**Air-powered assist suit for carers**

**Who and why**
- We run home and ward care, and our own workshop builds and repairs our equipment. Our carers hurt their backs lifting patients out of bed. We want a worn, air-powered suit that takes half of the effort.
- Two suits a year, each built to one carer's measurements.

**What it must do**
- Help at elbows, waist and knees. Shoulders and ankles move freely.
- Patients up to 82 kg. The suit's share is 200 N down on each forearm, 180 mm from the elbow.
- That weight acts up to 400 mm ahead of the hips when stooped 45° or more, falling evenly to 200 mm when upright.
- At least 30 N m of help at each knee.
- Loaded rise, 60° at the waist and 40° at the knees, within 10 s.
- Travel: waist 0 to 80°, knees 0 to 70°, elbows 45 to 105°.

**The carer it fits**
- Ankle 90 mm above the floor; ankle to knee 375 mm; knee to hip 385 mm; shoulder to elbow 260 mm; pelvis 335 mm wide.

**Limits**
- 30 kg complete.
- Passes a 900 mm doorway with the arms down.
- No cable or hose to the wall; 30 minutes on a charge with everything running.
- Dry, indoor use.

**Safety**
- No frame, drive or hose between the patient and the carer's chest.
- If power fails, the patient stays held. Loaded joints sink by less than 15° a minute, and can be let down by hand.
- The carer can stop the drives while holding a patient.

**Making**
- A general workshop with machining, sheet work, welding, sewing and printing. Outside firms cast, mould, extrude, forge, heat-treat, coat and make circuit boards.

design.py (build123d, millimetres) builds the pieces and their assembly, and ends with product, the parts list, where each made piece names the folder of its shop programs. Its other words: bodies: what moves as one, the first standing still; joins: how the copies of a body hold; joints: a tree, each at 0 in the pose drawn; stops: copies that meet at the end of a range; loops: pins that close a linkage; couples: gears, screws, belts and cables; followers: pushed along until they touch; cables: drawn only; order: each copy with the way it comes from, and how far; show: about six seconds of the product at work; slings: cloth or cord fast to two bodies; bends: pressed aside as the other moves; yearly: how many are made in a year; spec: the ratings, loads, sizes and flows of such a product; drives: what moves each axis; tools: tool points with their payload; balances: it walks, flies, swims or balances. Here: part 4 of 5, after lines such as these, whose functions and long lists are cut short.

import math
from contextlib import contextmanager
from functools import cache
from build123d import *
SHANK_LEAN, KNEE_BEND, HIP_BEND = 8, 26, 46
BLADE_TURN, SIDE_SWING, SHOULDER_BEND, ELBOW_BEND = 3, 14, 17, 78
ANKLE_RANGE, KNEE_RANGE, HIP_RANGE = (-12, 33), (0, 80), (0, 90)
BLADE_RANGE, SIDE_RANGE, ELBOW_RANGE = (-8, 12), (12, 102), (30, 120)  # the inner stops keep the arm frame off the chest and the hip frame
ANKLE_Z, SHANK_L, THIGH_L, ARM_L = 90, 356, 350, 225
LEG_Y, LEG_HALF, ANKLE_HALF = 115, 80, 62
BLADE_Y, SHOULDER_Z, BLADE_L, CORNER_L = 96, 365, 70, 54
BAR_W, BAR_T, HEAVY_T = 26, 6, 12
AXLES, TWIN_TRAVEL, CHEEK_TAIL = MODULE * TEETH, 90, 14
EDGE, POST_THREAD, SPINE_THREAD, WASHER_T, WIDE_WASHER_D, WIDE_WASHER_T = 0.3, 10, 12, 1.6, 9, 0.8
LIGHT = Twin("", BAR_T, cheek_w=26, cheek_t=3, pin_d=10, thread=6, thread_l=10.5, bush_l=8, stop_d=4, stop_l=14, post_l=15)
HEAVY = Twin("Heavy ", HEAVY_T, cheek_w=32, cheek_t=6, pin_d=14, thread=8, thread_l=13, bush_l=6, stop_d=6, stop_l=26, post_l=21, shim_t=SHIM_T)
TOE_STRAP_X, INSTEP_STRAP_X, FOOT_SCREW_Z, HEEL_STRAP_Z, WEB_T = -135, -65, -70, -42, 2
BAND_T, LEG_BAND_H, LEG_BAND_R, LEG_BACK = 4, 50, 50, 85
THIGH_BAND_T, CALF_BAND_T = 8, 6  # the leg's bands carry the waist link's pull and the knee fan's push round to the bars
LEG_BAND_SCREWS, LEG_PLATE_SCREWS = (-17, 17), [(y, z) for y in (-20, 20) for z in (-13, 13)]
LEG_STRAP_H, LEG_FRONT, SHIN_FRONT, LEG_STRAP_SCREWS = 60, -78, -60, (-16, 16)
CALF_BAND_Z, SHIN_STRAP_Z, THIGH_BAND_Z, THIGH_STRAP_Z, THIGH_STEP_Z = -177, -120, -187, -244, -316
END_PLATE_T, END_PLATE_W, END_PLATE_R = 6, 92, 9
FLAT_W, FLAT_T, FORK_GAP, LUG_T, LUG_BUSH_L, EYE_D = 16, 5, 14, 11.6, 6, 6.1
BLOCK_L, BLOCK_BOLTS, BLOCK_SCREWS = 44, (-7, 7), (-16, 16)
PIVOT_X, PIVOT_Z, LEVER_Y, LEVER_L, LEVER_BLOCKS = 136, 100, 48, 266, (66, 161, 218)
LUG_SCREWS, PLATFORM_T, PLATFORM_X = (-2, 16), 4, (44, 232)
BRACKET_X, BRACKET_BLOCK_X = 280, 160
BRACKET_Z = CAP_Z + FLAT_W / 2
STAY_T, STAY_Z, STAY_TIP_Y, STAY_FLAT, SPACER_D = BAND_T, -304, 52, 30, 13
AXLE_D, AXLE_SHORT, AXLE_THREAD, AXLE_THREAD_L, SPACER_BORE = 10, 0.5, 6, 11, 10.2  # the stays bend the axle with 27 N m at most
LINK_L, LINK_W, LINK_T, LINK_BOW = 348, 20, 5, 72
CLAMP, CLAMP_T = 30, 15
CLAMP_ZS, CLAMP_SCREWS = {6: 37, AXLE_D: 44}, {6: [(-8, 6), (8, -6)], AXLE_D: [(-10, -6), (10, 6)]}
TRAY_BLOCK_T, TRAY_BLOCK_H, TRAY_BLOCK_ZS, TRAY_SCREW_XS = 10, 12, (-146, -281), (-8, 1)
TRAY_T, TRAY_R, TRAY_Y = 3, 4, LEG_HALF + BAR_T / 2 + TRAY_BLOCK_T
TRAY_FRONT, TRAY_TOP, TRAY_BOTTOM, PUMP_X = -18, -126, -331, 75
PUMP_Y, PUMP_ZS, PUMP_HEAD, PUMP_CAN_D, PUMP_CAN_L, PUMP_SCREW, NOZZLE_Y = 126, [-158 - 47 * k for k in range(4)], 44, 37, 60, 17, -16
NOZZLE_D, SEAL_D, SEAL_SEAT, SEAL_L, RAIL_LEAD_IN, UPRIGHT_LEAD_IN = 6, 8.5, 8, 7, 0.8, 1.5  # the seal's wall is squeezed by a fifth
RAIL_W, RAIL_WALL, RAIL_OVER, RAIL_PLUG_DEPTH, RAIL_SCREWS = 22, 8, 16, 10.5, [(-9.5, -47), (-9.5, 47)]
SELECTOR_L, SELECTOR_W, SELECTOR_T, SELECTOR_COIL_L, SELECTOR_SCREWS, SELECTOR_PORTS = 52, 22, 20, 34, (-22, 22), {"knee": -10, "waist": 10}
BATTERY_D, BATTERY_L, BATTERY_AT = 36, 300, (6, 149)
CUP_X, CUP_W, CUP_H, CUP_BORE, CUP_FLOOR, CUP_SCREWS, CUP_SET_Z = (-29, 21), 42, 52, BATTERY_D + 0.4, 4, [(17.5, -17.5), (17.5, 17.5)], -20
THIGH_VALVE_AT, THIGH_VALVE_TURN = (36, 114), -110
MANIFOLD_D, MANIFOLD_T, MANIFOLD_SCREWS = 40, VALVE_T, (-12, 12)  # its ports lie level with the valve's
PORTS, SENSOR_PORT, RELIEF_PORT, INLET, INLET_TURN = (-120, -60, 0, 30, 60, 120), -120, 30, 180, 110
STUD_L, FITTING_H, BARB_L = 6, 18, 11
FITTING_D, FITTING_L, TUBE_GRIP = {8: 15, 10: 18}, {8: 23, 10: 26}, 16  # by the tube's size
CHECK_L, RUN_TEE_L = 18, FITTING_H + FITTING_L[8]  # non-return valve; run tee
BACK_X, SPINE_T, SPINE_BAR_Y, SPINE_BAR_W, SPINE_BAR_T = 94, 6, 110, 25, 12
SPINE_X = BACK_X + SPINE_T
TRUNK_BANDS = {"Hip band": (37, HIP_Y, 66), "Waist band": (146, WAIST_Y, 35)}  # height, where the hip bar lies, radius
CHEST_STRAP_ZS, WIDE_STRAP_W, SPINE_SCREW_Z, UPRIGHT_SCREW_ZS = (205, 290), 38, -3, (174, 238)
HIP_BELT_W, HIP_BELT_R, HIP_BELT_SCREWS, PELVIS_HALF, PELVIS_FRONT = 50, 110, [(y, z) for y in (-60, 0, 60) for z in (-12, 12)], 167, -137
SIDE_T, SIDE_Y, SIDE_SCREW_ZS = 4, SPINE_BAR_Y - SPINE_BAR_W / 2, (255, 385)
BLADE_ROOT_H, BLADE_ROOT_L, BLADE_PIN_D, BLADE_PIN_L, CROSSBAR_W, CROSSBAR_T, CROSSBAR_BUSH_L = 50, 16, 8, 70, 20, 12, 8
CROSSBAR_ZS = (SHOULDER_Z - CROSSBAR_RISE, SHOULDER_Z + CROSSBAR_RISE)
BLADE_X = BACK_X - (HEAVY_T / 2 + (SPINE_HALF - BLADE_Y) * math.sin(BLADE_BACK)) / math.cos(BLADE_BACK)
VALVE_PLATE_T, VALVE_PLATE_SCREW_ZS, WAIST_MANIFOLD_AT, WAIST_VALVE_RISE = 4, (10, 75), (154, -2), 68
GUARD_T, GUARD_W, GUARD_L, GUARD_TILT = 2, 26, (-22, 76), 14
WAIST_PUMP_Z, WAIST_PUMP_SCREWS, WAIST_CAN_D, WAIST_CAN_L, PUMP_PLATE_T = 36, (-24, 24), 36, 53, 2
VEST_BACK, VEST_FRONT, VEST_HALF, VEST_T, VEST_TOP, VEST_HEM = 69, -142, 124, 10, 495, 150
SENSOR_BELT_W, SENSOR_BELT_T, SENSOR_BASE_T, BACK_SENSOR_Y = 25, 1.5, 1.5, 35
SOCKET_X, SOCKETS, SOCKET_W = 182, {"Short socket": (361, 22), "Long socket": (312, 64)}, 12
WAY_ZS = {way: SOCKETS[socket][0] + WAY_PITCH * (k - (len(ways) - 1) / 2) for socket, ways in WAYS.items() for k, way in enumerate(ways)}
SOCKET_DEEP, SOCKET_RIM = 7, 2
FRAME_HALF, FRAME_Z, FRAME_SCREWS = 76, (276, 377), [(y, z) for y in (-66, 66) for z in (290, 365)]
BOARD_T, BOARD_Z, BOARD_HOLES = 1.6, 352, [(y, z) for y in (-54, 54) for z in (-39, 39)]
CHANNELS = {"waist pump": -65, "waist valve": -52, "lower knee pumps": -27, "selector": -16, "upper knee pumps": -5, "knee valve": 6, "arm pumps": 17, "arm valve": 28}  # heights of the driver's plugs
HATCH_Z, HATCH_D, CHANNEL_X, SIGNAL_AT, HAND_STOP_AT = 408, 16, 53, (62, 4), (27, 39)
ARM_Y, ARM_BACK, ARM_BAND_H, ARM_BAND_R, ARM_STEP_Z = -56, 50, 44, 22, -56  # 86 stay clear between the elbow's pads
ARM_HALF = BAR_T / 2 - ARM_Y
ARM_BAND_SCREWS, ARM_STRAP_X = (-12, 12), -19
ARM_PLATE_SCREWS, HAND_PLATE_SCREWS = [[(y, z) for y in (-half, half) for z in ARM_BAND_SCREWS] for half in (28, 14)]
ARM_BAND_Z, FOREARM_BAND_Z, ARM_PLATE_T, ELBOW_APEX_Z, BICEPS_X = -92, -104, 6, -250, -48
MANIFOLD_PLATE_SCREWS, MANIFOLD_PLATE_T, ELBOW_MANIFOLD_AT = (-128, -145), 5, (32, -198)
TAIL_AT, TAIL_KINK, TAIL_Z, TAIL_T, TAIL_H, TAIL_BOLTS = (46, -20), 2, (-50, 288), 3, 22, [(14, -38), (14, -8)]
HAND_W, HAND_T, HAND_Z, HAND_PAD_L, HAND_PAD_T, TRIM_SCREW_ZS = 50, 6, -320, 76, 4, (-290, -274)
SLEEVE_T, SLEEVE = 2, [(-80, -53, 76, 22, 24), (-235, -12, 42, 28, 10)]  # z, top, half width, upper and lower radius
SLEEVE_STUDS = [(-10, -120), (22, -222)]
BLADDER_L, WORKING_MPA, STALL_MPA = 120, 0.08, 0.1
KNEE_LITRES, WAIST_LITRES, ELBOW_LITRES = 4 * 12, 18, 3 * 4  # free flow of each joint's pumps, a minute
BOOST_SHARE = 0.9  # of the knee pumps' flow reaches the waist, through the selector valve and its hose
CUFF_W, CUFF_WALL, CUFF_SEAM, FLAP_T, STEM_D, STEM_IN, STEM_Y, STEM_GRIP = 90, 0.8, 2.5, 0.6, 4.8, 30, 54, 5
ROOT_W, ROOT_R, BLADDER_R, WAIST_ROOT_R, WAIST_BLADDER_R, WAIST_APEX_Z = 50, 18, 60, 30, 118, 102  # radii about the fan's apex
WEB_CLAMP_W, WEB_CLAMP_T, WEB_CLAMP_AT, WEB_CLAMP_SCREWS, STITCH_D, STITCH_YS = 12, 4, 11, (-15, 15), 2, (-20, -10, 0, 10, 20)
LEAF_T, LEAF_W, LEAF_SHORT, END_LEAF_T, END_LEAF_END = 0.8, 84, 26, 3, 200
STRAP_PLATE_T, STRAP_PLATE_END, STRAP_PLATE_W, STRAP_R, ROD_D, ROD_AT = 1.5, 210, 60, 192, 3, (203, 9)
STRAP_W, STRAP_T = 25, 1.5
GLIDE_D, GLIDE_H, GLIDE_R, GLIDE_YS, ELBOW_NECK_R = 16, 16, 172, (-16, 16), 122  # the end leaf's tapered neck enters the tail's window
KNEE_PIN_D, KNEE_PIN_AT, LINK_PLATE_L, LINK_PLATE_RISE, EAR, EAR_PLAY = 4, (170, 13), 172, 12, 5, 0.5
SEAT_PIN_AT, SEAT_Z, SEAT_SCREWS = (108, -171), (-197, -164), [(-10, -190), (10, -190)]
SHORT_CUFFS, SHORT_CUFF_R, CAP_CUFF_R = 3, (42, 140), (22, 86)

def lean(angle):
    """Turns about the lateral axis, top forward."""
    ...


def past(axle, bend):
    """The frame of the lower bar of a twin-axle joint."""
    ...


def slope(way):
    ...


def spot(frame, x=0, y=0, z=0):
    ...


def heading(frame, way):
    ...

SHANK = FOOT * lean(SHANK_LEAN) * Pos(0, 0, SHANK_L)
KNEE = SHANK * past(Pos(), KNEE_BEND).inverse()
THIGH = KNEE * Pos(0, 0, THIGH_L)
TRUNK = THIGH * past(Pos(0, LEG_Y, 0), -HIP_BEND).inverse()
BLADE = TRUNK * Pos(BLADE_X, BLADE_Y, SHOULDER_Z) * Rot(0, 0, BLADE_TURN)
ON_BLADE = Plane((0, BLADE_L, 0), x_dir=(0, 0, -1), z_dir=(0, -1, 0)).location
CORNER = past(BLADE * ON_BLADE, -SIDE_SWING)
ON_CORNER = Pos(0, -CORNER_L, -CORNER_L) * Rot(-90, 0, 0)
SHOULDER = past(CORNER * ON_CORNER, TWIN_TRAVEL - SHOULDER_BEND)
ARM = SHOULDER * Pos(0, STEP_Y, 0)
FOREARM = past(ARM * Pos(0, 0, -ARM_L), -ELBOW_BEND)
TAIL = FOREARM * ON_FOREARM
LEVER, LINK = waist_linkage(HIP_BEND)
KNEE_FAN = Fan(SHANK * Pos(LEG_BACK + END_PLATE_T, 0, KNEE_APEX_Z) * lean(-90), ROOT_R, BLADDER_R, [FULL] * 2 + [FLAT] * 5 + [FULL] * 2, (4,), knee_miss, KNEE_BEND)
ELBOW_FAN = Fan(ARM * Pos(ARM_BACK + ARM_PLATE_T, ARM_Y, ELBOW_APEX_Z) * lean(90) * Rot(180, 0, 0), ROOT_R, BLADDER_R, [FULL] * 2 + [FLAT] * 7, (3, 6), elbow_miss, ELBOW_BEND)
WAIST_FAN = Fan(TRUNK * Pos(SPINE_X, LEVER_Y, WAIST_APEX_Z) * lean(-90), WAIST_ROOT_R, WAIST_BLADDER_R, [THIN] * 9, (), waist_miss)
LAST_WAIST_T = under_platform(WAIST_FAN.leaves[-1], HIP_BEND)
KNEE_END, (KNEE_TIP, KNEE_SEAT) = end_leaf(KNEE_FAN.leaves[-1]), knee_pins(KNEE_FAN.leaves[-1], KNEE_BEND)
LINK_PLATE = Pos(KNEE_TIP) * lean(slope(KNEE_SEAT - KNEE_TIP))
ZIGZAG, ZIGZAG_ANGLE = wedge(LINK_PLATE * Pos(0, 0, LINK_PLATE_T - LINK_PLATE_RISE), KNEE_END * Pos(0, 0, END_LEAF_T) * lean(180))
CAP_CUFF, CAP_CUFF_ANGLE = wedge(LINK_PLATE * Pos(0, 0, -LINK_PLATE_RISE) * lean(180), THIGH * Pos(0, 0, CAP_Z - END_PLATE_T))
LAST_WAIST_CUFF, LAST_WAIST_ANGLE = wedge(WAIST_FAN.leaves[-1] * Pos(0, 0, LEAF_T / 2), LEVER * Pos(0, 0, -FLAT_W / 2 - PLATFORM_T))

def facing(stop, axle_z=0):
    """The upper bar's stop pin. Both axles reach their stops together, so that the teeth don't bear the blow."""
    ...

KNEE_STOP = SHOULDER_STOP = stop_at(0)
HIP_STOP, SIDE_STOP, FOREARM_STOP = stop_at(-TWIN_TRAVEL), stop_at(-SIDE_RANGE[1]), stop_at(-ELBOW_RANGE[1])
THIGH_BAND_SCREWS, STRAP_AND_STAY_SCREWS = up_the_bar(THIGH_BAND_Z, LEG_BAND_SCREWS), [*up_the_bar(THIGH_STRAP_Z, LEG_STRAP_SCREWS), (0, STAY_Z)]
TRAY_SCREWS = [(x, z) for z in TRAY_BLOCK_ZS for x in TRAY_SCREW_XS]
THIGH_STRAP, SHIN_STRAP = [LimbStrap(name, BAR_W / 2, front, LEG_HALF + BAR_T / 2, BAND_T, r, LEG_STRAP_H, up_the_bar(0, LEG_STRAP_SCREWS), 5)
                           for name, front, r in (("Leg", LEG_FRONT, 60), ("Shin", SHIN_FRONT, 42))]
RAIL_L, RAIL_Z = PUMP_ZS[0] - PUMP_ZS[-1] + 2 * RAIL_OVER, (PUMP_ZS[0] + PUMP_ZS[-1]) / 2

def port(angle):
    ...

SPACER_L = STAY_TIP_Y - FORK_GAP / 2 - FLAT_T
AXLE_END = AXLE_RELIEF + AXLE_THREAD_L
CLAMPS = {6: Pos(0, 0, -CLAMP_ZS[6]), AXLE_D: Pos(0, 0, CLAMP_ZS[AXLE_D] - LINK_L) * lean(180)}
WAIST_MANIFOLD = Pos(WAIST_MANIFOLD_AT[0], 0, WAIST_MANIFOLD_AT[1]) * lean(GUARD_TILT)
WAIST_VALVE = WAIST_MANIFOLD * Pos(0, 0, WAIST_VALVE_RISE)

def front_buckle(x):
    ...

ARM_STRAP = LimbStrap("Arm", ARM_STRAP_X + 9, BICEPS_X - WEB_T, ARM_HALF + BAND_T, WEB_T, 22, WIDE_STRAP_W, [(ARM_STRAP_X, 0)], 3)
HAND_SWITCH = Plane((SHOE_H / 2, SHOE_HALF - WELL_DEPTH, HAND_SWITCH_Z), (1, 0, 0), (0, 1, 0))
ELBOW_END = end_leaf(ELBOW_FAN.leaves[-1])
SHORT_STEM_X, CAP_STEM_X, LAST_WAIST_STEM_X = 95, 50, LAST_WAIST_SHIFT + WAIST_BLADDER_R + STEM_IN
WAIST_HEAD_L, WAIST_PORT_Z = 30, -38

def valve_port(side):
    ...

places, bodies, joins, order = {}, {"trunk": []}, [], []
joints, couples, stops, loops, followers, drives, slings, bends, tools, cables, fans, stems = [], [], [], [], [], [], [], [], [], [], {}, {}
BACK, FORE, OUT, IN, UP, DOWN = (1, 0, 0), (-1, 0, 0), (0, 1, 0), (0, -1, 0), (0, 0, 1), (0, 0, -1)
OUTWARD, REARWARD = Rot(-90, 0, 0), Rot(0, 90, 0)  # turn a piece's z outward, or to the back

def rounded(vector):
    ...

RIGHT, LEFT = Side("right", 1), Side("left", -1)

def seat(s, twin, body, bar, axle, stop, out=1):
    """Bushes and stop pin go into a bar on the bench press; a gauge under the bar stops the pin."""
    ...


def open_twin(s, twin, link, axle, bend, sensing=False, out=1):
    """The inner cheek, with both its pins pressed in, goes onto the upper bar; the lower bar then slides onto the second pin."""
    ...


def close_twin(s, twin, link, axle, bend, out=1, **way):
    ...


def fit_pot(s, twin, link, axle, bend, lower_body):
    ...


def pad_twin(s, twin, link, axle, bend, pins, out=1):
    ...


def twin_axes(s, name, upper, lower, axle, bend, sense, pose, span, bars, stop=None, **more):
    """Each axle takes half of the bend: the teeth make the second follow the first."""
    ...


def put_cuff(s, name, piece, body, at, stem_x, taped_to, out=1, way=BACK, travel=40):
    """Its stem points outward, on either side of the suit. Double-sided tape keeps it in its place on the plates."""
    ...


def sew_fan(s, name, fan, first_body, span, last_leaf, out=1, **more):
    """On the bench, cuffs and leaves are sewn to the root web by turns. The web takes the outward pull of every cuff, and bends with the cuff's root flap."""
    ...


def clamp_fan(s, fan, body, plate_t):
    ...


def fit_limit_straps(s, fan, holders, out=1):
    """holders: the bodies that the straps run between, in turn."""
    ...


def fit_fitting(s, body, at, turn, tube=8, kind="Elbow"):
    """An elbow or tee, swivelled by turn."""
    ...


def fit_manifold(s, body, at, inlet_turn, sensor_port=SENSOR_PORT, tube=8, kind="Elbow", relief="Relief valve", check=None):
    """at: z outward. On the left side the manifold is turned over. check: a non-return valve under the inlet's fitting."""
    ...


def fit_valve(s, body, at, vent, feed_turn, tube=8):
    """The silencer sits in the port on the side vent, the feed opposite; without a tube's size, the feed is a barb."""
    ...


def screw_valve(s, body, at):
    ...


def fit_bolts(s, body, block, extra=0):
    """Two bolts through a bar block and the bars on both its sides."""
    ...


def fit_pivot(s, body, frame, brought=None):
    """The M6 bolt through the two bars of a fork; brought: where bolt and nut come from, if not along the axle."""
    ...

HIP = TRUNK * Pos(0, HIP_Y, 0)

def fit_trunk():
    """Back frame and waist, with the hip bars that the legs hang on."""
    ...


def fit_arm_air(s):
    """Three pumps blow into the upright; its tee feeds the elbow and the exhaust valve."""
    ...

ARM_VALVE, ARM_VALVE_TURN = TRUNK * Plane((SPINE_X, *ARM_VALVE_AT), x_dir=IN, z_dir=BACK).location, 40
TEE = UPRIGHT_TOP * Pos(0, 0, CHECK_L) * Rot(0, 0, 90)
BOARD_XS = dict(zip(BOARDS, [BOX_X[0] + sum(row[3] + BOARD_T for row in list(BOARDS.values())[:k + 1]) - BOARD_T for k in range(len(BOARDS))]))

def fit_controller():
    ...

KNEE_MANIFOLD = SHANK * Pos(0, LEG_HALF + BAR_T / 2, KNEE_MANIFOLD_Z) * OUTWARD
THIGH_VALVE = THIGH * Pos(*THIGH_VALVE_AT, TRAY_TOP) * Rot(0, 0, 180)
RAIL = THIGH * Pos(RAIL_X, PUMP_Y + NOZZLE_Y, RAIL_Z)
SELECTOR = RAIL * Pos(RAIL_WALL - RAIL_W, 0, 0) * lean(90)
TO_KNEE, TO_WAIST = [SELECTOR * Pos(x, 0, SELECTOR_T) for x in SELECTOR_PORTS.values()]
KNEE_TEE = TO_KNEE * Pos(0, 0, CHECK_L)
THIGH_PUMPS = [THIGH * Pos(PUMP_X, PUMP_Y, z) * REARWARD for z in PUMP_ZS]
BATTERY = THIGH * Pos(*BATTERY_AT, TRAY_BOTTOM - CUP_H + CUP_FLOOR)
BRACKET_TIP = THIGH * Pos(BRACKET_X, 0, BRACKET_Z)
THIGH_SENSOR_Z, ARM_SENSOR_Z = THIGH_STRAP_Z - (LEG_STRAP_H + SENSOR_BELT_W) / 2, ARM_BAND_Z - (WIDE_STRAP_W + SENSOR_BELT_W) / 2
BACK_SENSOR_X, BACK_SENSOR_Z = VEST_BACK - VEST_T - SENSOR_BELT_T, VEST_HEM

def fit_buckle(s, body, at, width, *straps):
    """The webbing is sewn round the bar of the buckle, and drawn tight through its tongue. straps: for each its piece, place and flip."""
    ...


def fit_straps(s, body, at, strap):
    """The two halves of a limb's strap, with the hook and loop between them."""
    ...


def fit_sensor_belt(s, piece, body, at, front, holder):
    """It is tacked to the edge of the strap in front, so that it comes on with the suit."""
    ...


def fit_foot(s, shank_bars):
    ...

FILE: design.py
def fit_thigh_pumps(s):
    """The tray comes off as a whole, by four screws behind the battery."""
    for z in TRAY_BLOCK_ZS:
        s.put("Tray block", "thigh", THIGH * Pos(0, TRAY_Y - TRAY_BLOCK_T / 2, z), OUT, 15)
    with s.group("pump bank", THIGH, OUT, 30):
        s.put(f"{s.name.title()} pump tray", "thigh", THIGH)
        for at in THIGH_PUMPS:
            head, _ = s.unit("thigh", at, ["Pump head", "Pump motor"], DOWN, 75, "x")
            s.put("Nozzle seal", "thigh", at * Pos(0, NOZZLE_Y, -PUMP_HEAD - SEAL_L), DOWN, 10, join=(head, "press"))
        with s.group("air rail", THIGH, FORE, 50):
            s.put("Air rail", "thigh", RAIL, flip="z")
            for way in (1, -1):
                s.screws("Set screw M10x8", "thigh", RAIL, (0, 0, way), (0, 0, way * RAIL_L / 2))  # plugs, with thread sealant
            s.unit("thigh", SELECTOR, ["Selector valve", "Selector coil", "Selector seal"], UP, 20)
            s.screws("Cap screw M3x25", "thigh", SELECTOR, UP, *[(x, 0, SELECTOR_T) for x in SELECTOR_SCREWS])
            s.put("Non-return valve", "thigh", TO_KNEE, UP, STUD_L + 1)
            fit_fitting(s, "thigh", TO_WAIST, 0)
            fit_fitting(s, "thigh", KNEE_TEE, 0, kind="Tee")
        for piece, y in (("Washer M3", RAIL_WALL), ("Cap screw M3x25", RAIL_WALL + 0.5)):
            s.screws(piece, "thigh", RAIL, OUT, *[(x, y, z) for x, z in RAIL_SCREWS])
        for at in THIGH_PUMPS:
            s.screws("Webbing screw M3x10", "thigh", at, UP, *[(-k * PUMP_SCREW, k * PUMP_SCREW, TRAY_T) for k in (-1, 1)])
    s.screws("Button screw M4x20", "thigh", THIGH, OUT, *[(x, TRAY_Y + TRAY_T, z) for x, z in TRAY_SCREWS])
    with s.group("knee valve", THIGH, UP, 30):
        fit_valve(s, "thigh", THIGH_VALVE, -1, THIGH_VALVE_TURN)
    screw_valve(s, "thigh", THIGH_VALVE)
    cup = THIGH * Pos(*BATTERY_AT, TRAY_BOTTOM)
    s.put("Battery cup", "thigh", cup, DOWN, 20)
    s.screws("Button screw M3x10", "thigh", cup, UP, *[(x, y, TRAY_T) for x, y in CUP_SCREWS])
    s.unit("thigh", BATTERY, ["Battery", "Battery plug"], UP, BATTERY_L)
    s.screws("Nylon set screw M4x10", "thigh", cup, FORE, (-BATTERY_D / 2 - 10, 0, CUP_SET_Z))


def fit_knee_fan(s, thigh_plate):
    """Ten cuffs open the fan on the shank. Its end leaf pushes the thigh through the link plate; three cuffs lie between these two, and one under the cap."""
    def pin(body, at, holder):
        s.put(f"Dowel {KNEE_PIN_D}x{STRAP_PLATE_W}", body, Pos(at) * Pos(0, -STRAP_PLATE_W / 2, 0) * OUTWARD, UP, STRAP_PLATE_W + 5, join=(holder, "press"))

    link, link_seat = "knee link", s.put("Link seat", "thigh", THIGH, OUT, 90)
    s.screws("Button screw M4x8", "thigh", THIGH, BACK, *[(LEG_BACK + END_PLATE_T + END_LEAF_T, y, z) for y, z in SEAT_SCREWS])
    link_plate = s.put("Link plate", link, LINK_PLATE, FORE, 30)
    pin("thigh", KNEE_SEAT, link_seat)
    with s.group("knee fan", SHANK, BACK, 60):
        cuffs, leaves = sew_fan(s, "knee", KNEE_FAN, "shank", KNEE_RANGE, "Knee end leaf")
        s.put("Shank plate", "shank", KNEE_FAN.face, BACK, 30, join=(cuffs[0], "glue"))
        clamp_fan(s, KNEE_FAN, "shank", END_PLATE_T)
    s.screws("Button screw M5x12", "shank", SHANK, FORE, *[(LEG_BACK - CALF_BAND_T, y, CALF_BAND_Z + z) for y, z in LEG_PLATE_SCREWS])
    end_body, end = leaves[-1]
    pin(end_body, KNEE_TIP, end)
    s.hinge(link, end_body, link, LINK_PLATE, IN)
    s.loop(link, "thigh", Pos(KNEE_SEAT))
    closing = fans[s.named("knee")].pop()  # the link sets the end leaf
    for word in ("range", "holds_by"):
        del next(joint for joint in joints if joint["name"] == closing)[word]
    between = [end]
    for k in range(SHORT_CUFFS):
        at = ZIGZAG * lean(ZIGZAG_ANGLE / SHORT_CUFFS * ((SHORT_CUFFS - 1) / 2 - k))
        between.append(put_cuff(s, "knee", "Short cuff", end_body, at, SHORT_STEM_X, between[-1:] + [link_plate] * (k == SHORT_CUFFS - 1), way=OUT, travel=110))
    under_cap = put_cuff(s, "knee", "Cap cuff", link, CAP_CUFF, CAP_STEM_X, [link_plate, thigh_plate], way=OUT, travel=110)
    slings.extend([[between[-1], s.named(end_body), s.named(link)], [under_cap, s.named(link), s.named("thigh")]])
    fit_limit_straps(s, KNEE_FAN, ["shank", leaves[KNEE_FAN.strap_plates[0]][0], end_body, "thigh"])
    bends.extend([copy, other] for copy in between[1:] for other in (link_plate, thigh_plate, under_cap))
    return cuffs


def fit_link_end(s, size, piece, rod_end, body, pin):
    block = LINK * CLAMPS[size]
    s.put(piece, "link", block, OUT, 20)
    s.screws(f"Thin nut M{size}", "link", block, UP, (0, 0, CLAMP / 2))
    s.unit("link", block * Pos(0, 0, CLAMP_ZS[size]), [rod_end, (rod_end + " ball", body, pin)], UP, CLAMP + 2)


def screw_link(s, size):
    s.screws("Cap screw M5x20", "link", LINK * CLAMPS[size], OUT, *[(x, CLAMP_T / 2, z) for x, z in CLAMP_SCREWS[size]])


def fit_bracket(s):
    """Two bars and two stays meet on the axle of the link's lower rod end."""
    block = THIGH * Pos(BRACKET_BLOCK_X, 0, BRACKET_Z)
    s.put("Bar block", "thigh", block, UP, 20)
    s.screws("Cap screw M4x20", "thigh", block, UP, *[(x, 0, FLAT_W / 2) for x in BLOCK_SCREWS])
    for out in (1, -1):
        s.put("Bracket bar", "thigh", THIGH * Pos(0, out * (FORK_GAP + FLAT_T) / 2, BRACKET_Z), (0, out, 0), 20)
    fit_bolts(s, "thigh", block)
    with s.group("lower link end", LINK, BACK, 40):
        fit_link_end(s, AXLE_D, "Lower link block", "Lower rod end", "thigh", BRACKET_TIP)
    s.put("Stay axle", "thigh", BRACKET_TIP * OUTWARD, UP, AXLE_END + FORK_GAP)
    for out in (1, -1):
        s.put("Stay spacer", "thigh", BRACKET_TIP * Pos(0, out * (STAY_TIP_Y - SPACER_L), 0) * Rot(-90 * out, 0, 0), UP, AXLE_END - FORK_GAP / 2)
        s.put("Stay", "thigh", BRACKET_TIP * lean(slope(Vector(-BRACKET_X, 0, STAY_Z - BRACKET_Z))) * Rot(0 if out > 0 else 180, 0, 0), OUT, 20, "z")
        for piece, y in (("Washer M6", 0), ("Lock nut M6", WASHER_T)):
            s.screws(piece, "thigh", BRACKET_TIP, (0, out, 0), (0, out * (STAY_TIP_Y + STAY_T + y), 0))

def fit_leg(s, parts):
    """The leg is built on the bench and slid onto the hip's second pin."""
    open_twin(s, HEAVY, "hip cheeks", HIP, -HIP_BEND, True)
    with s.group("leg", THIGH, OUT, 60):
        face, calf_face, thigh_face = [LEG_HALF + BAR_T / 2 + t for t in (BAND_T, CALF_BAND_T, THIGH_BAND_T)]
        band = s.put("Thigh band", "thigh", THIGH * Pos(0, 0, THIGH_BAND_Z))
        thigh_plate = s.put("Thigh plate", "thigh", THIGH, BACK, 20)
        s.screws("Button screw M5x14", "thigh", THIGH, FORE, *[(LEG_BACK - THIGH_BAND_T, y, THIGH_BAND_Z + z) for y, z in LEG_PLATE_SCREWS])
        thigh_bars, shank_bars = {}, {}
        for out, piece, link in ((1, f"{s.name.title()} thigh bar", "knee cheeks"), (-1, "Inner thigh bar", "inner knee cheeks")):
            axle, across = KNEE * Pos(0, out * LEG_HALF, 0), Pos(0, out * LEG_HALF, 0)
            with s.group("thigh bar of the " + link, THIGH, FORE, 40):
                thigh_bars[out] = s.put(piece, "thigh", THIGH * across)
                seat(s, LIGHT, "thigh", thigh_bars[out], axle, facing(KNEE_STOP), out)
                if out > 0:
                    seat(s, HEAVY, "thigh", thigh_bars[out], past(HIP, -HIP_BEND), HIP_STOP)
            open_twin(s, LIGHT, link, axle, KNEE_BEND, out > 0, out)
            with s.group("shank bar of the " + link, SHANK, (0, out, 0), 30):
                shank_bars[out] = s.put("Right shank bar" if out * s.hand > 0 else "Left shank bar", "shank", SHANK * across)
                seat(s, LIGHT, "shank", shank_bars[out], SHANK * across, KNEE_STOP, out)
                s.bushes("shank", SHANK * Pos(0, out * ANKLE_HALF, -SHANK_L), shank_bars[out], LIGHT.pin_d, LIGHT.bush_l, BAR_T, (-out,))
            close_twin(s, LIGHT, link, axle, KNEE_BEND, out)
        calf_band = s.put("Calf band", "shank", SHANK * Pos(0, 0, CALF_BAND_Z), BACK, 40)
        cuffs = fit_knee_fan(s, thigh_plate)
        s.put("Calf pad", "shank", SHANK, DOWN, 110, join=(calf_band, "glue"))
        fit_straps(s, "shank", SHANK * Pos(0, 0, SHIN_STRAP_Z), SHIN_STRAP)
        for out in (1, -1):
            s.screws("Button screw M5x12", "shank", SHANK, (0, out, 0), *[(0, out * calf_face, CALF_BAND_Z + z) for z in LEG_BAND_SCREWS])
            s.screws("Button screw M5x10", "shank", SHANK, (0, out, 0), *[(0, out * face, SHIN_STRAP_Z + z) for z in LEG_STRAP_SCREWS])
        fit_foot(s, shank_bars)
        with s.group("knee manifold", KNEE_MANIFOLD, UP, 30):
            fit_manifold(s, "shank", KNEE_MANIFOLD, INLET_TURN)
        s.screws("Cap screw M3x25", "shank", KNEE_MANIFOLD, UP, *[(0, y, MANIFOLD_T) for y in MANIFOLD_SCREWS])
        fit_pot(s, LIGHT, "knee cheeks", KNEE * Pos(0, LEG_HALF, 0), KNEE_BEND, "shank")
        fit_bracket(s)
        s.put("Thigh pad", "thigh", THIGH, UP, 100, join=(band, "glue"))
        strap = fit_straps(s, "thigh", THIGH * Pos(0, 0, THIGH_STRAP_Z), THIGH_STRAP)
        fit_sensor_belt(s, "Thigh sensor belt", "thigh", THIGH * Pos(0, 0, THIGH_SENSOR_Z), LEG_FRONT, strap)
        for out in (1, -1):
            for inner_screw, y, spots in (("Button screw M5x14", thigh_face, THIGH_BAND_SCREWS), ("Button screw M5x10", face, STRAP_AND_STAY_SCREWS)):
                s.screws("Button screw M5x16" if out > 0 else inner_screw, "thigh", THIGH, (0, out, 0), *[(x, out * y, z) for x, z in spots])
        fit_thigh_pumps(s)
    close_twin(s, HEAVY, "hip cheeks", HIP, -HIP_BEND)
    fit_pot(s, HEAVY, "hip cheeks", HIP, -HIP_BEND, "thigh")
    twin_axes(s, "hip", "trunk", "thigh", HIP, -HIP_BEND, -1, HIP_BEND, HIP_RANGE, [parts[s, "hip bar"], thigh_bars[1]])
    knee = twin_axes(s, "knee", "thigh", "shank", KNEE * Pos(0, LEG_HALF, 0), KNEE_BEND, 1, KNEE_BEND, KNEE_RANGE, [thigh_bars[1], shank_bars[1]])
    s.hinge("inner knee", "thigh", "inner knee cheeks", KNEE * Pos(0, -LEG_HALF, 0), IN)
    s.loop("inner knee cheeks", "shank", SHANK * Pos(0, -LEG_HALF, 0))
    drive(knee, cuffs, KNEE_FAN.swept(KNEE_RANGE[0]), KNEE_LITRES)  # at its weakest, with the leg straight, and without the zigzag's cuffs


def drive(joint, cuffs, swept, litres):
    """Torque is pressure times the air swept in a radian. The speed is that at half the stall pressure, where the pumps give half their free flow; at the
    rated torque it is a third of that. One axle of a twin joint turns half as far as the limb, so it is listed with twice the torque and half the speed."""
    rated, peak = [math.floor(2 * mpa * swept / 1000) for mpa in (WORKING_MPA, STALL_MPA)]
    speed = math.degrees(litres * 1e6 / 60 / 2 / 1.5 / swept)
    drives.append({"joint": joint, "by": [cuffs[0], cuffs[-1]], "rated": rated, "peak": peak, "speed": round(speed / 2, 1)})


WAIST_PUMP = LEVER * Pos(LEVER_BLOCKS[1], FORK_GAP / 2 + FLAT_T + PUMP_PLATE_T, WAIST_PUMP_Z) * Rot(90, 0, 0)
VALVE_FACE = TRUNK * Pos(0, SIDE_Y + SPINE_BAR_W + VALVE_PLATE_T, 0)
ON_WAIST_MANIFOLD, WAIST_SENSOR_PORT, BOOST_TURN = VALVE_FACE * WAIST_MANIFOLD * OUTWARD * Rot(0, 0, -90), -60, 130
ON_WAIST_VALVE = VALVE_FACE * WAIST_VALVE * OUTWARD
WAIST_TEE = ON_WAIST_MANIFOLD * port(INLET) * Pos(0, 0, CHECK_L)


WAIST_OUTLET, WAIST_OUTLET_TURN = WAIST_PUMP * Pos(0, 0, WAIST_PORT_Z) * Rot(180, 0, 0), 70


def fit_waist(s, parts):
    clamp = WAIST_FAN.face * Pos(WAIST_ROOT_R - WEB_CLAMP_AT, 0, STRAP_T)
    with s.group("waist fan", TRUNK, BACK, 60):
        cuffs, leaves = sew_fan(s, "waist", WAIST_FAN, "trunk", HIP_RANGE, None)
        cuffs.append(put_cuff(s, "waist", "Last waist cuff", "lever", LAST_WAIST_CUFF, LAST_WAIST_STEM_X, [leaves[-1][1]]))
        slings.append([cuffs[-1], s.named(leaves[-1][0]), s.named("lever")])
        s.put("Waist web clamp", "trunk", clamp, OUT, 55)
    s.screws("Button screw M4x12", "trunk", clamp, DOWN, *[(0, y, -STRAP_T - SPINE_T) for y in WEB_CLAMP_SCREWS])
    with s.group("lever", LEVER, BACK, 40):
        s.put("Platform", "lever", LEVER * Pos(0, 0, -FLAT_W / 2 - PLATFORM_T))
        blocks = [LEVER * Pos(x, 0, 0) for x in LEVER_BLOCKS]
        for block in blocks[:2]:
            s.put("Bar block", "lever", block)
            s.screws("Cap screw M4x20", "lever", block, UP, *[(x, 0, FLAT_W / 2) for x in BLOCK_SCREWS])
        for out in (1, -1):
            s.put("Lever bar", "lever", LEVER * Pos(0, out * (FORK_GAP + FLAT_T) / 2, 0))
        s.put("Bar block", "lever", blocks[2])
        s.put("Pump plate", "lever", blocks[1] * Pos(0, FORK_GAP / 2 + FLAT_T + PUMP_PLATE_T / 2, 0))
        for block in blocks:
            fit_bolts(s, "lever", block, PUMP_PLATE_T * (block is blocks[1]))
        s.unit("lever", WAIST_PUMP, ["Waist pump head", "Waist pump cover", "Waist pump motor"], DOWN, 70)
        s.screws("Button screw M3x8", "lever", WAIST_PUMP, UP, *[(x, 0, PUMP_PLATE_T) for x in WAIST_PUMP_SCREWS])
        fit_fitting(s, "lever", WAIST_OUTLET, WAIST_OUTLET_TURN)
    fit_pivot(s, "lever", LEVER, (150, 0, 140))
    joins.append([cuffs[0], parts["spine"], "glue"])
    bends.extend([cuffs[-1], other] for other in cuffs[-5:-1] + [copy for _, copy in leaves[-5:-1]])  # its neighbours squeeze it as the fan shuts
    with s.group("link", LINK, BACK, 40):
        s.put("Curved link", "link", LINK * Pos(0, -(CLAMP_T + LINK_T) / 2, 0))
        fit_link_end(s, 6, "Link block", "Rod end", "lever", LEVER * Pos(LEVER_L, 0, 0))
        screw_link(s, 6)
    screw_link(s, AXLE_D)
    fit_pivot(s, "lever", LEVER * Pos(LEVER_L, 0, 0))
    s.hinge("lever", "trunk", "lever", LEVER, IN)
    s.hinge("link", "lever", "link", LEVER * Pos(LEVER_L, 0, 0), IN)
    s.loop("link", "thigh", BRACKET_TIP)
    # Rated as drawn, where the lift asks most. Stooped further it gives more; upright it gives 55 N m, where the load asks 40. The speed is that with the thigh's pumps switched to the waist
    drive(s.named("hip"), cuffs, WAIST_FAN.swept(HIP_BEND, [math.degrees(LAST_WAIST_T / (WAIST_BLADDER_R - WAIST_ROOT_R + BLADDER_L / 2))]), WAIST_LITRES + BOOST_SHARE * KNEE_LITRES)


def fit_waist_air(s):
    with s.group("waist valve", TRUNK, OUT, 20):
        s.put("Valve plate", "trunk", VALVE_FACE * Pos(0, -VALVE_PLATE_T / 2, 0))
        with s.group("waist manifold", ON_WAIST_MANIFOLD, UP, 30):
            fit_manifold(s, "trunk", ON_WAIST_MANIFOLD, BOOST_TURN, WAIST_SENSOR_PORT, kind="Run tee", check="Waist non-return valve")
        with s.group("waist exhaust", VALVE_FACE * WAIST_VALVE, UP, 25):  # it slides into its short hose, in line with the manifold's barb
            fit_valve(s, "trunk", ON_WAIST_VALVE, -1, None, None)
        screw_valve(s, "trunk", ON_WAIST_VALVE)
        guard = VALVE_FACE * WAIST_MANIFOLD * Pos(0, MANIFOLD_T, 0)
        s.put("Hose guard", "trunk", guard, OUT, 30, "z")
        s.screws("Cap screw M3x30", "trunk", guard, OUT, *[(x, GUARD_T, 0) for x in MANIFOLD_SCREWS])
    s.screws("Button screw M4x30", "trunk", TRUNK, IN, *[(SPINE_X + SPINE_BAR_T / 2, SIDE_Y, z) for z in VALVE_PLATE_SCREW_ZS])


ELBOW_MANIFOLD = ARM * Pos(ELBOW_MANIFOLD_AT[0], BAR_T / 2 + MANIFOLD_PLATE_T, ELBOW_MANIFOLD_AT[1]) * OUTWARD
HAND = FOREARM * Pos(ARM_BACK, ARM_Y, 0)
TRIM_SEAT = HAND * Pos(HAND_T, 0, 0)


def fit_shoulders(parts):
    c, blade_bar = RIGHT, BLADE * ON_BLADE

    def crossbar(name, z, way, inside):
        with c.group(name, TRUNK, way, 20):
            bar = c.put("Crossbar", "trunk", TRUNK * Pos(BACK_X, 0, z))
            for s in (LEFT, RIGHT):
                s.bushes("trunk", TRUNK * Pos(BLADE_X, BLADE_Y, z) * Rot(90, 0, 0), bar, BLADE_PIN_D, CROSSBAR_BUSH_L, CROSSBAR_T, (inside,))
        c.screws("Button screw M6x35", "trunk", TRUNK, FORE, *[(BACK_X - CROSSBAR_W, y, z) for y in (-SPINE_BAR_Y, SPINE_BAR_Y)])

    crossbar("lower crossbar", CROSSBAR_ZS[0], FORE, 1)
    for s in (LEFT, RIGHT):
        with s.group("blade", BLADE, UP, 25):
            parts[s, "blade bar"] = s.put("Blade bar", "blade", blade_bar)
            seat(s, HEAVY, "blade", parts[s, "blade bar"], blade_bar, facing(SIDE_STOP))
            s.put(f"Dowel {BLADE_PIN_D}x{BLADE_PIN_L}", "blade", BLADE * Pos(0, 0, -BLADE_PIN_L / 2), UP, BLADE_PIN_L, join=(parts[s, "blade bar"], "press"))
        span = [end - BLADE_TURN for end in BLADE_RANGE]
        blade = s.hinge("shoulder blade", "trunk", "blade", BLADE, UP, span, holds_by="posed")
        stops.extend({"joint": blade, "at": end, "between": [parts[s, "blade bar"], parts["spine"]]} for end in span)
    crossbar("upper crossbar", CROSSBAR_ZS[1], UP, -1)


def fit_arm(s, parts):
    swing, shoulder, elbow = BLADE * ON_BLADE, CORNER * ON_CORNER, ARM * Pos(0, 0, -ARM_L)
    hang = TWIN_TRAVEL - SHOULDER_BEND
    cheek, swing_pins = open_twin(s, HEAVY, "side swing cheeks", swing, -SIDE_SWING)
    with s.group("corner bar", CORNER, OUT, 30):
        corner = s.put(f"{s.name.title()} corner bar", "corner", CORNER)
        pin = seat(s, HEAVY, "corner", corner, CORNER, SIDE_STOP)
        seat(s, HEAVY, "corner", corner, shoulder, facing(SHOULDER_STOP))
    close_twin(s, HEAVY, "side swing cheeks", swing, -SIDE_SWING, path=[s.way(swing, (0, HEAVY.cheek_t + HEAVY.thread_l + 1, 0)), s.way(TRUNK, (0, 90, 0))])
    twin_axes(s, "side swing", "blade", "corner", swing, -SIDE_SWING, -1, SIDE_SWING, SIDE_RANGE, [parts[s, "blade bar"], corner], [pin, cheek], holds_by="hand")
    cheek, shoulder_pins = open_twin(s, HEAVY, "shoulder cheeks", shoulder, hang, True)
    with s.group("arm", ARM, OUT, 45):
        bands = [ARM * Pos(0, ARM_Y, ARM_BAND_Z), FOREARM * Pos(0, ARM_Y, FOREARM_BAND_Z)]
        uppers, fores, plates = {}, {}, []
        for out, piece, link in ((1, f"{s.name.title()} upper arm bar", "elbow cheeks"), (-1, "Inner arm bar", "inner elbow cheeks")):
            across = Pos(0, (1 - out) * ARM_Y, 0)
            with s.group("upper bar of the " + link, ARM, FORE, 40):
                uppers[out] = s.put(piece, "upper arm", ARM * across)
                seat(s, LIGHT, "upper arm", uppers[out], elbow * across, facing(FOREARM_STOP), out)
                if out > 0:
                    pin = seat(s, HEAVY, "upper arm", uppers[out], SHOULDER, SHOULDER_STOP)
            _, elbow_pins = open_twin(s, LIGHT, link, elbow * across, -ELBOW_BEND, out > 0, out)
            with s.group("forearm bar of the " + link, FOREARM, (0, out, 0), 30):
                fores[out] = s.put("Forearm bar", "forearm", FOREARM * across)
                seat(s, LIGHT, "forearm", fores[out], FOREARM * across, FOREARM_STOP, out)
            close_twin(s, LIGHT, link, elbow * across, -ELBOW_BEND, out)
            pad_twin(s, LIGHT, link, elbow * across, -ELBOW_BEND, elbow_pins, out)
        fit_pot(s, LIGHT, "elbow cheeks", elbow, -ELBOW_BEND, "forearm")
        for body, band, piece, at, way, spots in (("upper arm", bands[0], "Arm plate", ELBOW_FAN.face, UP, ARM_PLATE_SCREWS), ("forearm", bands[1], "Hand plate", HAND, BACK, HAND_PLATE_SCREWS)):
            s.put("Arm band", body, band, BACK, 30)
            for out in (1, -1):
                s.screws("Button screw M5x10", body, band, (0, out, 0), *[(0, out * (ARM_HALF + BAND_T), z) for z in ARM_BAND_SCREWS])
            plates.append(s.put(piece, body, at, way, 15))
            s.screws("Button screw M4x10", body, band, FORE, *[(ARM_BACK - BAND_T, y, z) for y, z in spots])
        tail = s.put("Forearm tail", "forearm", TAIL, BACK, 40)
        for out in (1, -1):
            s.screws("Button screw M5x16", "forearm", TAIL, (0, out, 0), *[(x, out * ARM_HALF, z) for x, z in TAIL_BOLTS])
            s.screws("Lock nut M5", "forearm", TAIL, (0, -out, 0), *[(x, out * (ARM_HALF - BAR_T - TAIL_T), z) for x, z in TAIL_BOLTS])
        with s.group("elbow fan", ELBOW_FAN.face, IN, 110):
            room = {s.named("elbow"): 3}  # a cuff swells fully only as the elbow gives way
            cuffs, leaves = sew_fan(s, "elbow", ELBOW_FAN, "upper arm", ELBOW_RANGE, "Elbow end leaf", -1, after=room)
            glides = s.screws("Glide", leaves[-1][0], ELBOW_END, UP, *[(GLIDE_R, y, END_LEAF_T) for y in GLIDE_YS])
        joins.append([cuffs[0], plates[0], "glue"])
        clamp_fan(s, ELBOW_FAN, "upper arm", ARM_PLATE_T)
        fit_limit_straps(s, ELBOW_FAN, ["upper arm", *[leaves[k][0] for k in (*ELBOW_FAN.strap_plates, -1)]], -1)
        sleeve = s.put("Forearm sleeve", "forearm", FOREARM * Pos(0, ARM_Y, 0), DOWN, 260, join=(plates[1], "glue"))
        (z0, _, half0, *_), (z1, _, half1, *_) = SLEEVE
        for x, z in SLEEVE_STUDS:
            at = Plane((x, ARM_Y + SLEEVE_T + half0 + (half1 - half0) * (z - z0) / (z1 - z0), z), BACK, (0, z0 - z1, half1 - half0))
            s.put("Sleeve stud", "forearm", FOREARM * at.location, UP, 8, join=(sleeve, "glue"))
        s.put("Hand pad", "forearm", HAND, FORE, 20, join=(plates[1], "glue"))
        if s is LEFT:
            s.unit("forearm", TRIM_SEAT, ["Trim pot", "Trim knob"], BACK, 20)
        else:
            with s.group("hand stop", TRIM_SEAT, BACK, 20):
                guard = s.put("Stop guard", "forearm", TRIM_SEAT)
                s.unit("forearm", TRIM_SEAT * HAND_SWITCH.location, ["Stop switch", "Stop button"], UP, 32, join=(guard, "snap"))
        s.screws("Button screw M3x5", "forearm", TRIM_SEAT, BACK, *[(2, 0, z) for z in TRIM_SCREW_ZS])
        strap = fit_straps(s, "upper arm", bands[0], ARM_STRAP)
        for out in (1, -1):
            s.screws("Webbing screw M3x6", "upper arm", bands[0], (0, out, 0), (ARM_STRAP_X, out * (ARM_HALF + BAND_T + WEB_T), 0))
        fit_sensor_belt(s, "Arm sensor belt", "upper arm", ARM * Pos(0, ARM_Y, ARM_SENSOR_Z), BICEPS_X - WEB_T, strap)
        s.put("Manifold plate", "upper arm", ARM * Pos(0, (BAR_T + MANIFOLD_PLATE_T) / 2, 0), OUT, 15)
        s.screws("Button screw M5x10", "upper arm", ARM, OUT, *[(0, BAR_T / 2 + MANIFOLD_PLATE_T, z) for z in MANIFOLD_PLATE_SCREWS])
        with s.group("elbow manifold", ELBOW_MANIFOLD, UP, 30):
            fit_manifold(s, "upper arm", ELBOW_MANIFOLD, INLET_TURN, tube=10, relief="Release valve")
        s.screws("Cap screw M3x25", "upper arm", ELBOW_MANIFOLD, UP, *[(0, y, MANIFOLD_T) for y in MANIFOLD_SCREWS])
    close_twin(s, HEAVY, "shoulder cheeks", shoulder, hang)
    fit_pot(s, HEAVY, "shoulder cheeks", shoulder, hang, "upper arm")
    pad_twin(s, HEAVY, "side swing cheeks", swing, -SIDE_SWING, swing_pins)
    pad_twin(s, HEAVY, "shoulder cheeks", shoulder, hang, shoulder_pins)
    twin_axes(s, "shoulder", "corner", "upper arm", shoulder, hang, -1, SHOULDER_BEND, (0, TWIN_TRAVEL), [corner, uppers[1]], [pin, cheek], holds_by="posed")
    bend = twin_axes(s, "elbow", "upper arm", "forearm", elbow, -ELBOW_BEND, -1, ELBOW_BEND, ELBOW_RANGE, [uppers[1], fores[1]])
    s.hinge("inner elbow", "upper arm", "inner elbow cheeks", elbow * across, IN)
    s.loop("inner elbow cheeks", "forearm", FOREARM * across)
    followers.append({"joint": fans[s.named("elbow")].pop(), "between": [glides[0], tail], "toward": 1})  # the air pushes the end leaf onto the tail
    drive(bend, cuffs, ELBOW_FAN.swept(ELBOW_RANGE[1]), ELBOW_LITRES)  # at its weakest, fully bent
    # The suit bears half of an 82 kg patient, on two forearms
    tools.append({"on": plates[1], "at": s.point(HAND, 0, 0, -160), "payload_kg": 82 / 4})


def fit_vest(parts):
    c = RIGHT
    c.put("Head pad", "trunk", TRUNK * Pos(BACK_X, 0, 0), FORE, 20, join=(parts["spine"], "glue"))
    c.put("Hip pad", "trunk", TRUNK * Pos(BAND_T, 0, 0), FORE, 60, join=(parts["spine"], "glue"))
    back_pad = c.put("Back pad", "trunk", TRUNK * Pos(BACK_X, 0, 0), FORE, 30, join=(parts["spine"], "glue"))
    belt = TRUNK * Pos(0, 0, TRUNK_BANDS["Hip band"][0])
    with c.group("hip belt", TRUNK, FORE, 60):
        fit_buckle(c, "trunk", belt * front_buckle(PELVIS_FRONT) * OUTWARD, HIP_BELT_W, ("Hip belt", belt, "y"))
    c.screws("Webbing screw M3x6", "trunk", belt, FORE, *[(BACK_X - BAND_T - WEB_T, y, z) for y, z in HIP_BELT_SCREWS])
    for z in CHEST_STRAP_ZS:
        at = TRUNK * Pos(0, 0, z)
        with c.group(f"chest strap at {z}", TRUNK, FORE, 30):
            fit_buckle(c, "trunk", at * front_buckle(VEST_FRONT - WEB_T) * OUTWARD, WIDE_STRAP_W, ("Chest strap", at, "y"), ("Chest strap", at * Rot(180, 0, 0), "y"))
        c.screws("Button screw M5x16", "trunk", TRUNK, FORE, *[(BACK_X - WEB_T, y, z) for y in (-SPINE_BAR_Y, SPINE_BAR_Y)])
    vest = c.put("Vest", "trunk", TRUNK, UP, 340, join=(back_pad, "glue"))
    sensor_belt_copy = c.put("Back sensor belt", "trunk", TRUNK * Pos(0, 0, BACK_SENSOR_Z), join=(vest, "glue"), in_place="threaded")
    for s in (LEFT, RIGHT):
        s.put("Muscle sensor", "trunk", TRUNK * Pos(BACK_SENSOR_X, BACK_SENSOR_Y, BACK_SENSOR_Z) * Rot(0, -90, 0), UP, 15, join=(sensor_belt_copy, "glue"))


PARTS = fit_trunk()
for side in (LEFT, RIGHT):
    fit_arm_air(side)
    fit_waist_air(side)
fit_shoulders(PARTS)
fit_controller()
for side in (LEFT, RIGHT):
    fit_leg(side, PARTS)
    fit_waist(side, PARTS)
fit_vest(PARTS)
for side in (LEFT, RIGHT):
    fit_arm(side, PARTS)


# Hoses and leads

HOSE, AIR_MAIN, ARM_MAIN = (6, "black rubber"), (8, "black plastic"), (10, "#e1e2b2 plastic")
WHITE_LOOM, CLEAR_LOOM, PINK_LOOM = (14, "#ecebe4 plastic"), (9, "#d3d9e4 plastic"), (9, "#d9c3d2 plastic")
LEAD, WHITE_LEAD, GREY_LEAD = (2.5, "#d9c3d2 plastic"), (4, "#f0ecdc plastic"), (1.6, "#55585c plastic")


def on(body, frame):
    """Names points of a body in this frame; a way is given where the cable has to run so."""
    return lambda x, y, z, way=None: (body, spot(frame, x, y, z), way and heading(frame, way))


def leaving(body, frame, z):
    return on(body, frame)(0, 0, z, UP)


def entering(body, frame, z):
    return on(body, frame)(0, 0, z, DOWN)


def swivel(frame, turn):
    """The mouth of an elbow or tee, z out of it."""
    return frame * Rot(0, 0, turn) * Pos(0, 0, FITTING_H) * REARWARD


def eased(points):
    """Gives each point the way of the arc through it and its neighbours."""
    spots = [at for _, at, _ in points]
    chords = [b - a for a, b in zip(spots, spots[1:])]
    ways = [chords[0], *[a.normalized() * b.length + b.normalized() * a.length for a, b in zip(chords, chords[1:])], chords[-1]]
    return [(body, at, (given or way).normalized()) for (body, at, given), way in zip(points, ways)]


def lay(s, kind, *points):
    through = [[s.named(body), rounded(s.mirrored(at)), rounded(s.mirrored(way))] for body, at, way in eased(points)]
    cables.append({"d": kind[0], "finish": kind[1], "through": through})


def tie(s, piece, *points):
    for body, at, way in points:
        s.put(piece, body, Plane(at, z_dir=way).location, UP, 8)


def lay_pair(s, d, *points, terminals=()):
    """A red and a black lead side by side; terminals: where the two begin, if they begin apart."""
    points = eased([*terminals[:1], *points])[-len(points):]
    sides = [terminals[0][1] - terminals[1][1] if terminals else Vector(1, 1, 1)]
    for _, _, way in points:
        sides.append((sides[-1] - way * sides[-1].dot(way)).normalized())
    for k, colour in enumerate(("#c8202c plastic", "black plastic")):
        own = [(body, at + side * d * (0.5 - k), way) for (body, at, way), side in zip(points, sides[1:])]
        lay(s, (d, colour), *terminals[k:k + 1], *own)


def fan_out(s, sheath, *terminals, via=()):
    """The cores of a lead, from the end of its sheath to their terminals."""
    for terminal, colour in zip(terminals, ("#c8202c plastic", "black plastic", "#f0ecdc plastic")):
        lay(s, (1.2, colour), sheath, *via, terminal)


def feed_cuffs(s, name, outlet, cuffs, run):
    """A slack hose from a manifold's outlet to a branch at the end of its run, which travels with its cuffs, and from there one to each of them."""
    ends = [stems[s.named(name)][k] for k in cuffs]
    branch = (ends[len(ends) // 2][0], *run[-1][1:])
    s.put("Hose branch", branch[0], Plane(branch[1], z_dir=branch[2]).location, UP, 8)
    lay(s, HOSE, outlet, *run[:-1], branch)
    for holder, stem, inward in ends:
        reach = stem - branch[1]
        slack = [(holder, branch[1] + reach * 0.7 - inward * reach.length / 3, None)] * (reach.length > 110)
        lay(s, HOSE, branch, *slack, (holder, stem + inward * STEM_GRIP, reach.normalized() * 0.5 * (not slack) + inward))

def lay_air(s):
    trunk, thigh, shank, arm, lever = on("trunk", TRUNK), on("thigh", THIGH), on("shank", SHANK), on("upper arm", ARM), on("lever", LEVER)

    def outlet(body, manifold, angle):
        return leaving(body, manifold * port(angle), BARB_L - 8)

    lay(s, AIR_MAIN, leaving("thigh", swivel(KNEE_TEE, 0), FITTING_L[8]), thigh(-50, 106, -160), thigh(-50, 100, -96), thigh(-12, 93, -58), thigh(32, 89, -50), thigh(50, 84, -66),
        entering("thigh", swivel(THIGH_VALVE * valve_port(1), THIGH_VALVE_TURN), FITTING_L[8]))
    lay(s, AIR_MAIN, leaving("thigh", swivel(KNEE_TEE, 180), FITTING_L[8]), thigh(-56, 112, -300), thigh(-72, 118, -345), shank(-58, 118, 6),
        entering("shank", swivel(KNEE_MANIFOLD * port(INLET), INLET_TURN), FITTING_L[8]))
    for angle, cuffs, *run in (
            (-60, (11, 12, 13), shank(46, 104, -27), shank(76, 120, -62), shank(122, 126, -84), shank(168, 126, -62), shank(196, 110, 14, (2, -4, 9))),
            (0, (8, 9, 10), shank(62, 102, -84), shank(100, 112, -122), shank(146, 104, -126), shank(174, 92, -98, (6, -2, 8))),
            (60, (4, 5, 6, 7), shank(38, 106, -140), shank(72, 116, -196), shank(124, 108, -206), shank(160, 92, -172, (6, -3, 8))),
            (120, (0, 1, 2, 3), shank(-20, 108, -135), shank(6, 120, -205), shank(56, 122, -262), shank(104, 110, -258), shank(124, 92, -220, (3, -4, 9)))):
        feed_cuffs(s, "knee", outlet("shank", KNEE_MANIFOLD, angle), cuffs, run)

    # The waist's supply hangs in a loop that is long enough for the upright trunk
    lay(s, AIR_MAIN, leaving("lever", swivel(WAIST_OUTLET, WAIST_OUTLET_TURN), FITTING_L[8]), lever(186, 84, -40), trunk(262, 150, -122), trunk(232, 152, -168), trunk(188, 143, -140),
        entering("trunk", WAIST_TEE, RUN_TEE_L))
    # The thigh's pumps reach the waist by a hose that passes the hip inside the white loom
    lay(s, AIR_MAIN, leaving("thigh", swivel(TO_WAIST, 0), FITTING_L[8]), thigh(-31, 108, -125), thigh(-14, 109, -80), thigh(22, 114, -50), *[(body, at, None) for body, at, _ in LEG_LOOM[10:8:-1]],
        entering("trunk", swivel(WAIST_TEE, BOOST_TURN), FITTING_L[8]))
    lay(s, HOSE, outlet("trunk", ON_WAIST_MANIFOLD, 0), entering("trunk", ON_WAIST_VALVE * valve_port(1), BARB_L - 8))
    for angle, cuffs, *run in (
            (-120, (0, 1, 2), trunk(104, 140, -58), trunk(88, 150, -96), trunk(112, 146, -122), trunk(128, 130, -88, (0, -4, 9))),
            (60, (3, 4, 5), trunk(202, 133, 20), trunk(222, 124, -16), trunk(214, 118, -72), trunk(184, 122, -96), trunk(160, 122, -78, (-3, -2, 9))),
            (120, (6, 7, 8, 9), trunk(222, 142, -26), trunk(242, 156, -60), trunk(216, 156, -86), trunk(196, 138, -56, (-2, -5, 9)))):
        feed_cuffs(s, "waist", outlet("trunk", ON_WAIST_MANIFOLD, angle), cuffs, run)

    lay(s, ARM_MAIN, leaving("trunk", swivel(TEE, 0), FITTING_L[10]), trunk(122, 190, 396), on("corner", TRUNK)(102, 262, 402), arm(72, 56, 18), arm(40, 64, -46), arm(4, 50, -112),
        entering("upper arm", swivel(ELBOW_MANIFOLD * port(INLET), INLET_TURN), FITTING_L[10]))
    lay(s, ARM_MAIN, leaving("trunk", swivel(TEE, 180), FITTING_L[10]), trunk(133, 50, 368), trunk(148, 24, 334), trunk(150, 10, 290), trunk(143, 22, 257), entering("trunk", swivel(ARM_VALVE * valve_port(-1), ARM_VALVE_TURN), FITTING_L[10]))
    for angle, cuffs, *run in (
            (-60, (0, 1), arm(58, 18, -146), arm(60, 30, -118), arm(68, 41, -142, (4, -2, -8))),
            (0, (2, 3, 4), arm(78, 20, -200), arm(96, 35, -200, (6, 4, 5))),
            (60, (5, 6, 7), arm(66, 26, -244), arm(98, 39, -232, (8, -1, 5))),
            (120, (8, 9), arm(17, 32, -252), arm(48, 42, -276), arm(92, 39, -276), arm(116, 33, -262, (8, -3, 5)))):
        feed_cuffs(s, "elbow", outlet("upper arm", ELBOW_MANIFOLD, angle), cuffs, run)


def on_board(name, at, high, way=FORE):
    """A point above a board's component side."""
    return on("trunk", TRUNK)(BOARD_XS[name] + BOARD_T + high, at[0], BOARD_Z + at[1], way)


def channel(name, way=FORE):
    return on_board("Driver board", (CHANNEL_X, CHANNELS[name]), 12, way)


def plugged(way, sense=OUT):
    """Where a lead's keyed plug sits in a way of the sockets."""
    return on("trunk", TRUNK)(SOCKET_X, FRAME_HALF - SOCKET_RIM, WAY_ZS[way], sense)


def wired(way, sense):
    """The back of the same way, inside the box."""
    return on("trunk", TRUNK)(SOCKET_X, FRAME_HALF - SOCKET_DEEP, WAY_ZS[way], sense)


LEG_LOOM = eased([*[on("trunk", TRUNK)(*at) for at in ((180, 104, 322), (178, 114, 296), (172, 128, 232), (172, 138, 178), (148, 154, 138), (122, 172, 108), (111, 186, 74), (106, 200, 30), (92, 213, -16))],
                  *[on("thigh", THIGH)(*at) for at in ((66, 114, 40), (44, 118, -16), (46, 116, -56), (68, 114, -82))]])
PUMP_LEAD = 2  # 0.5 mm2
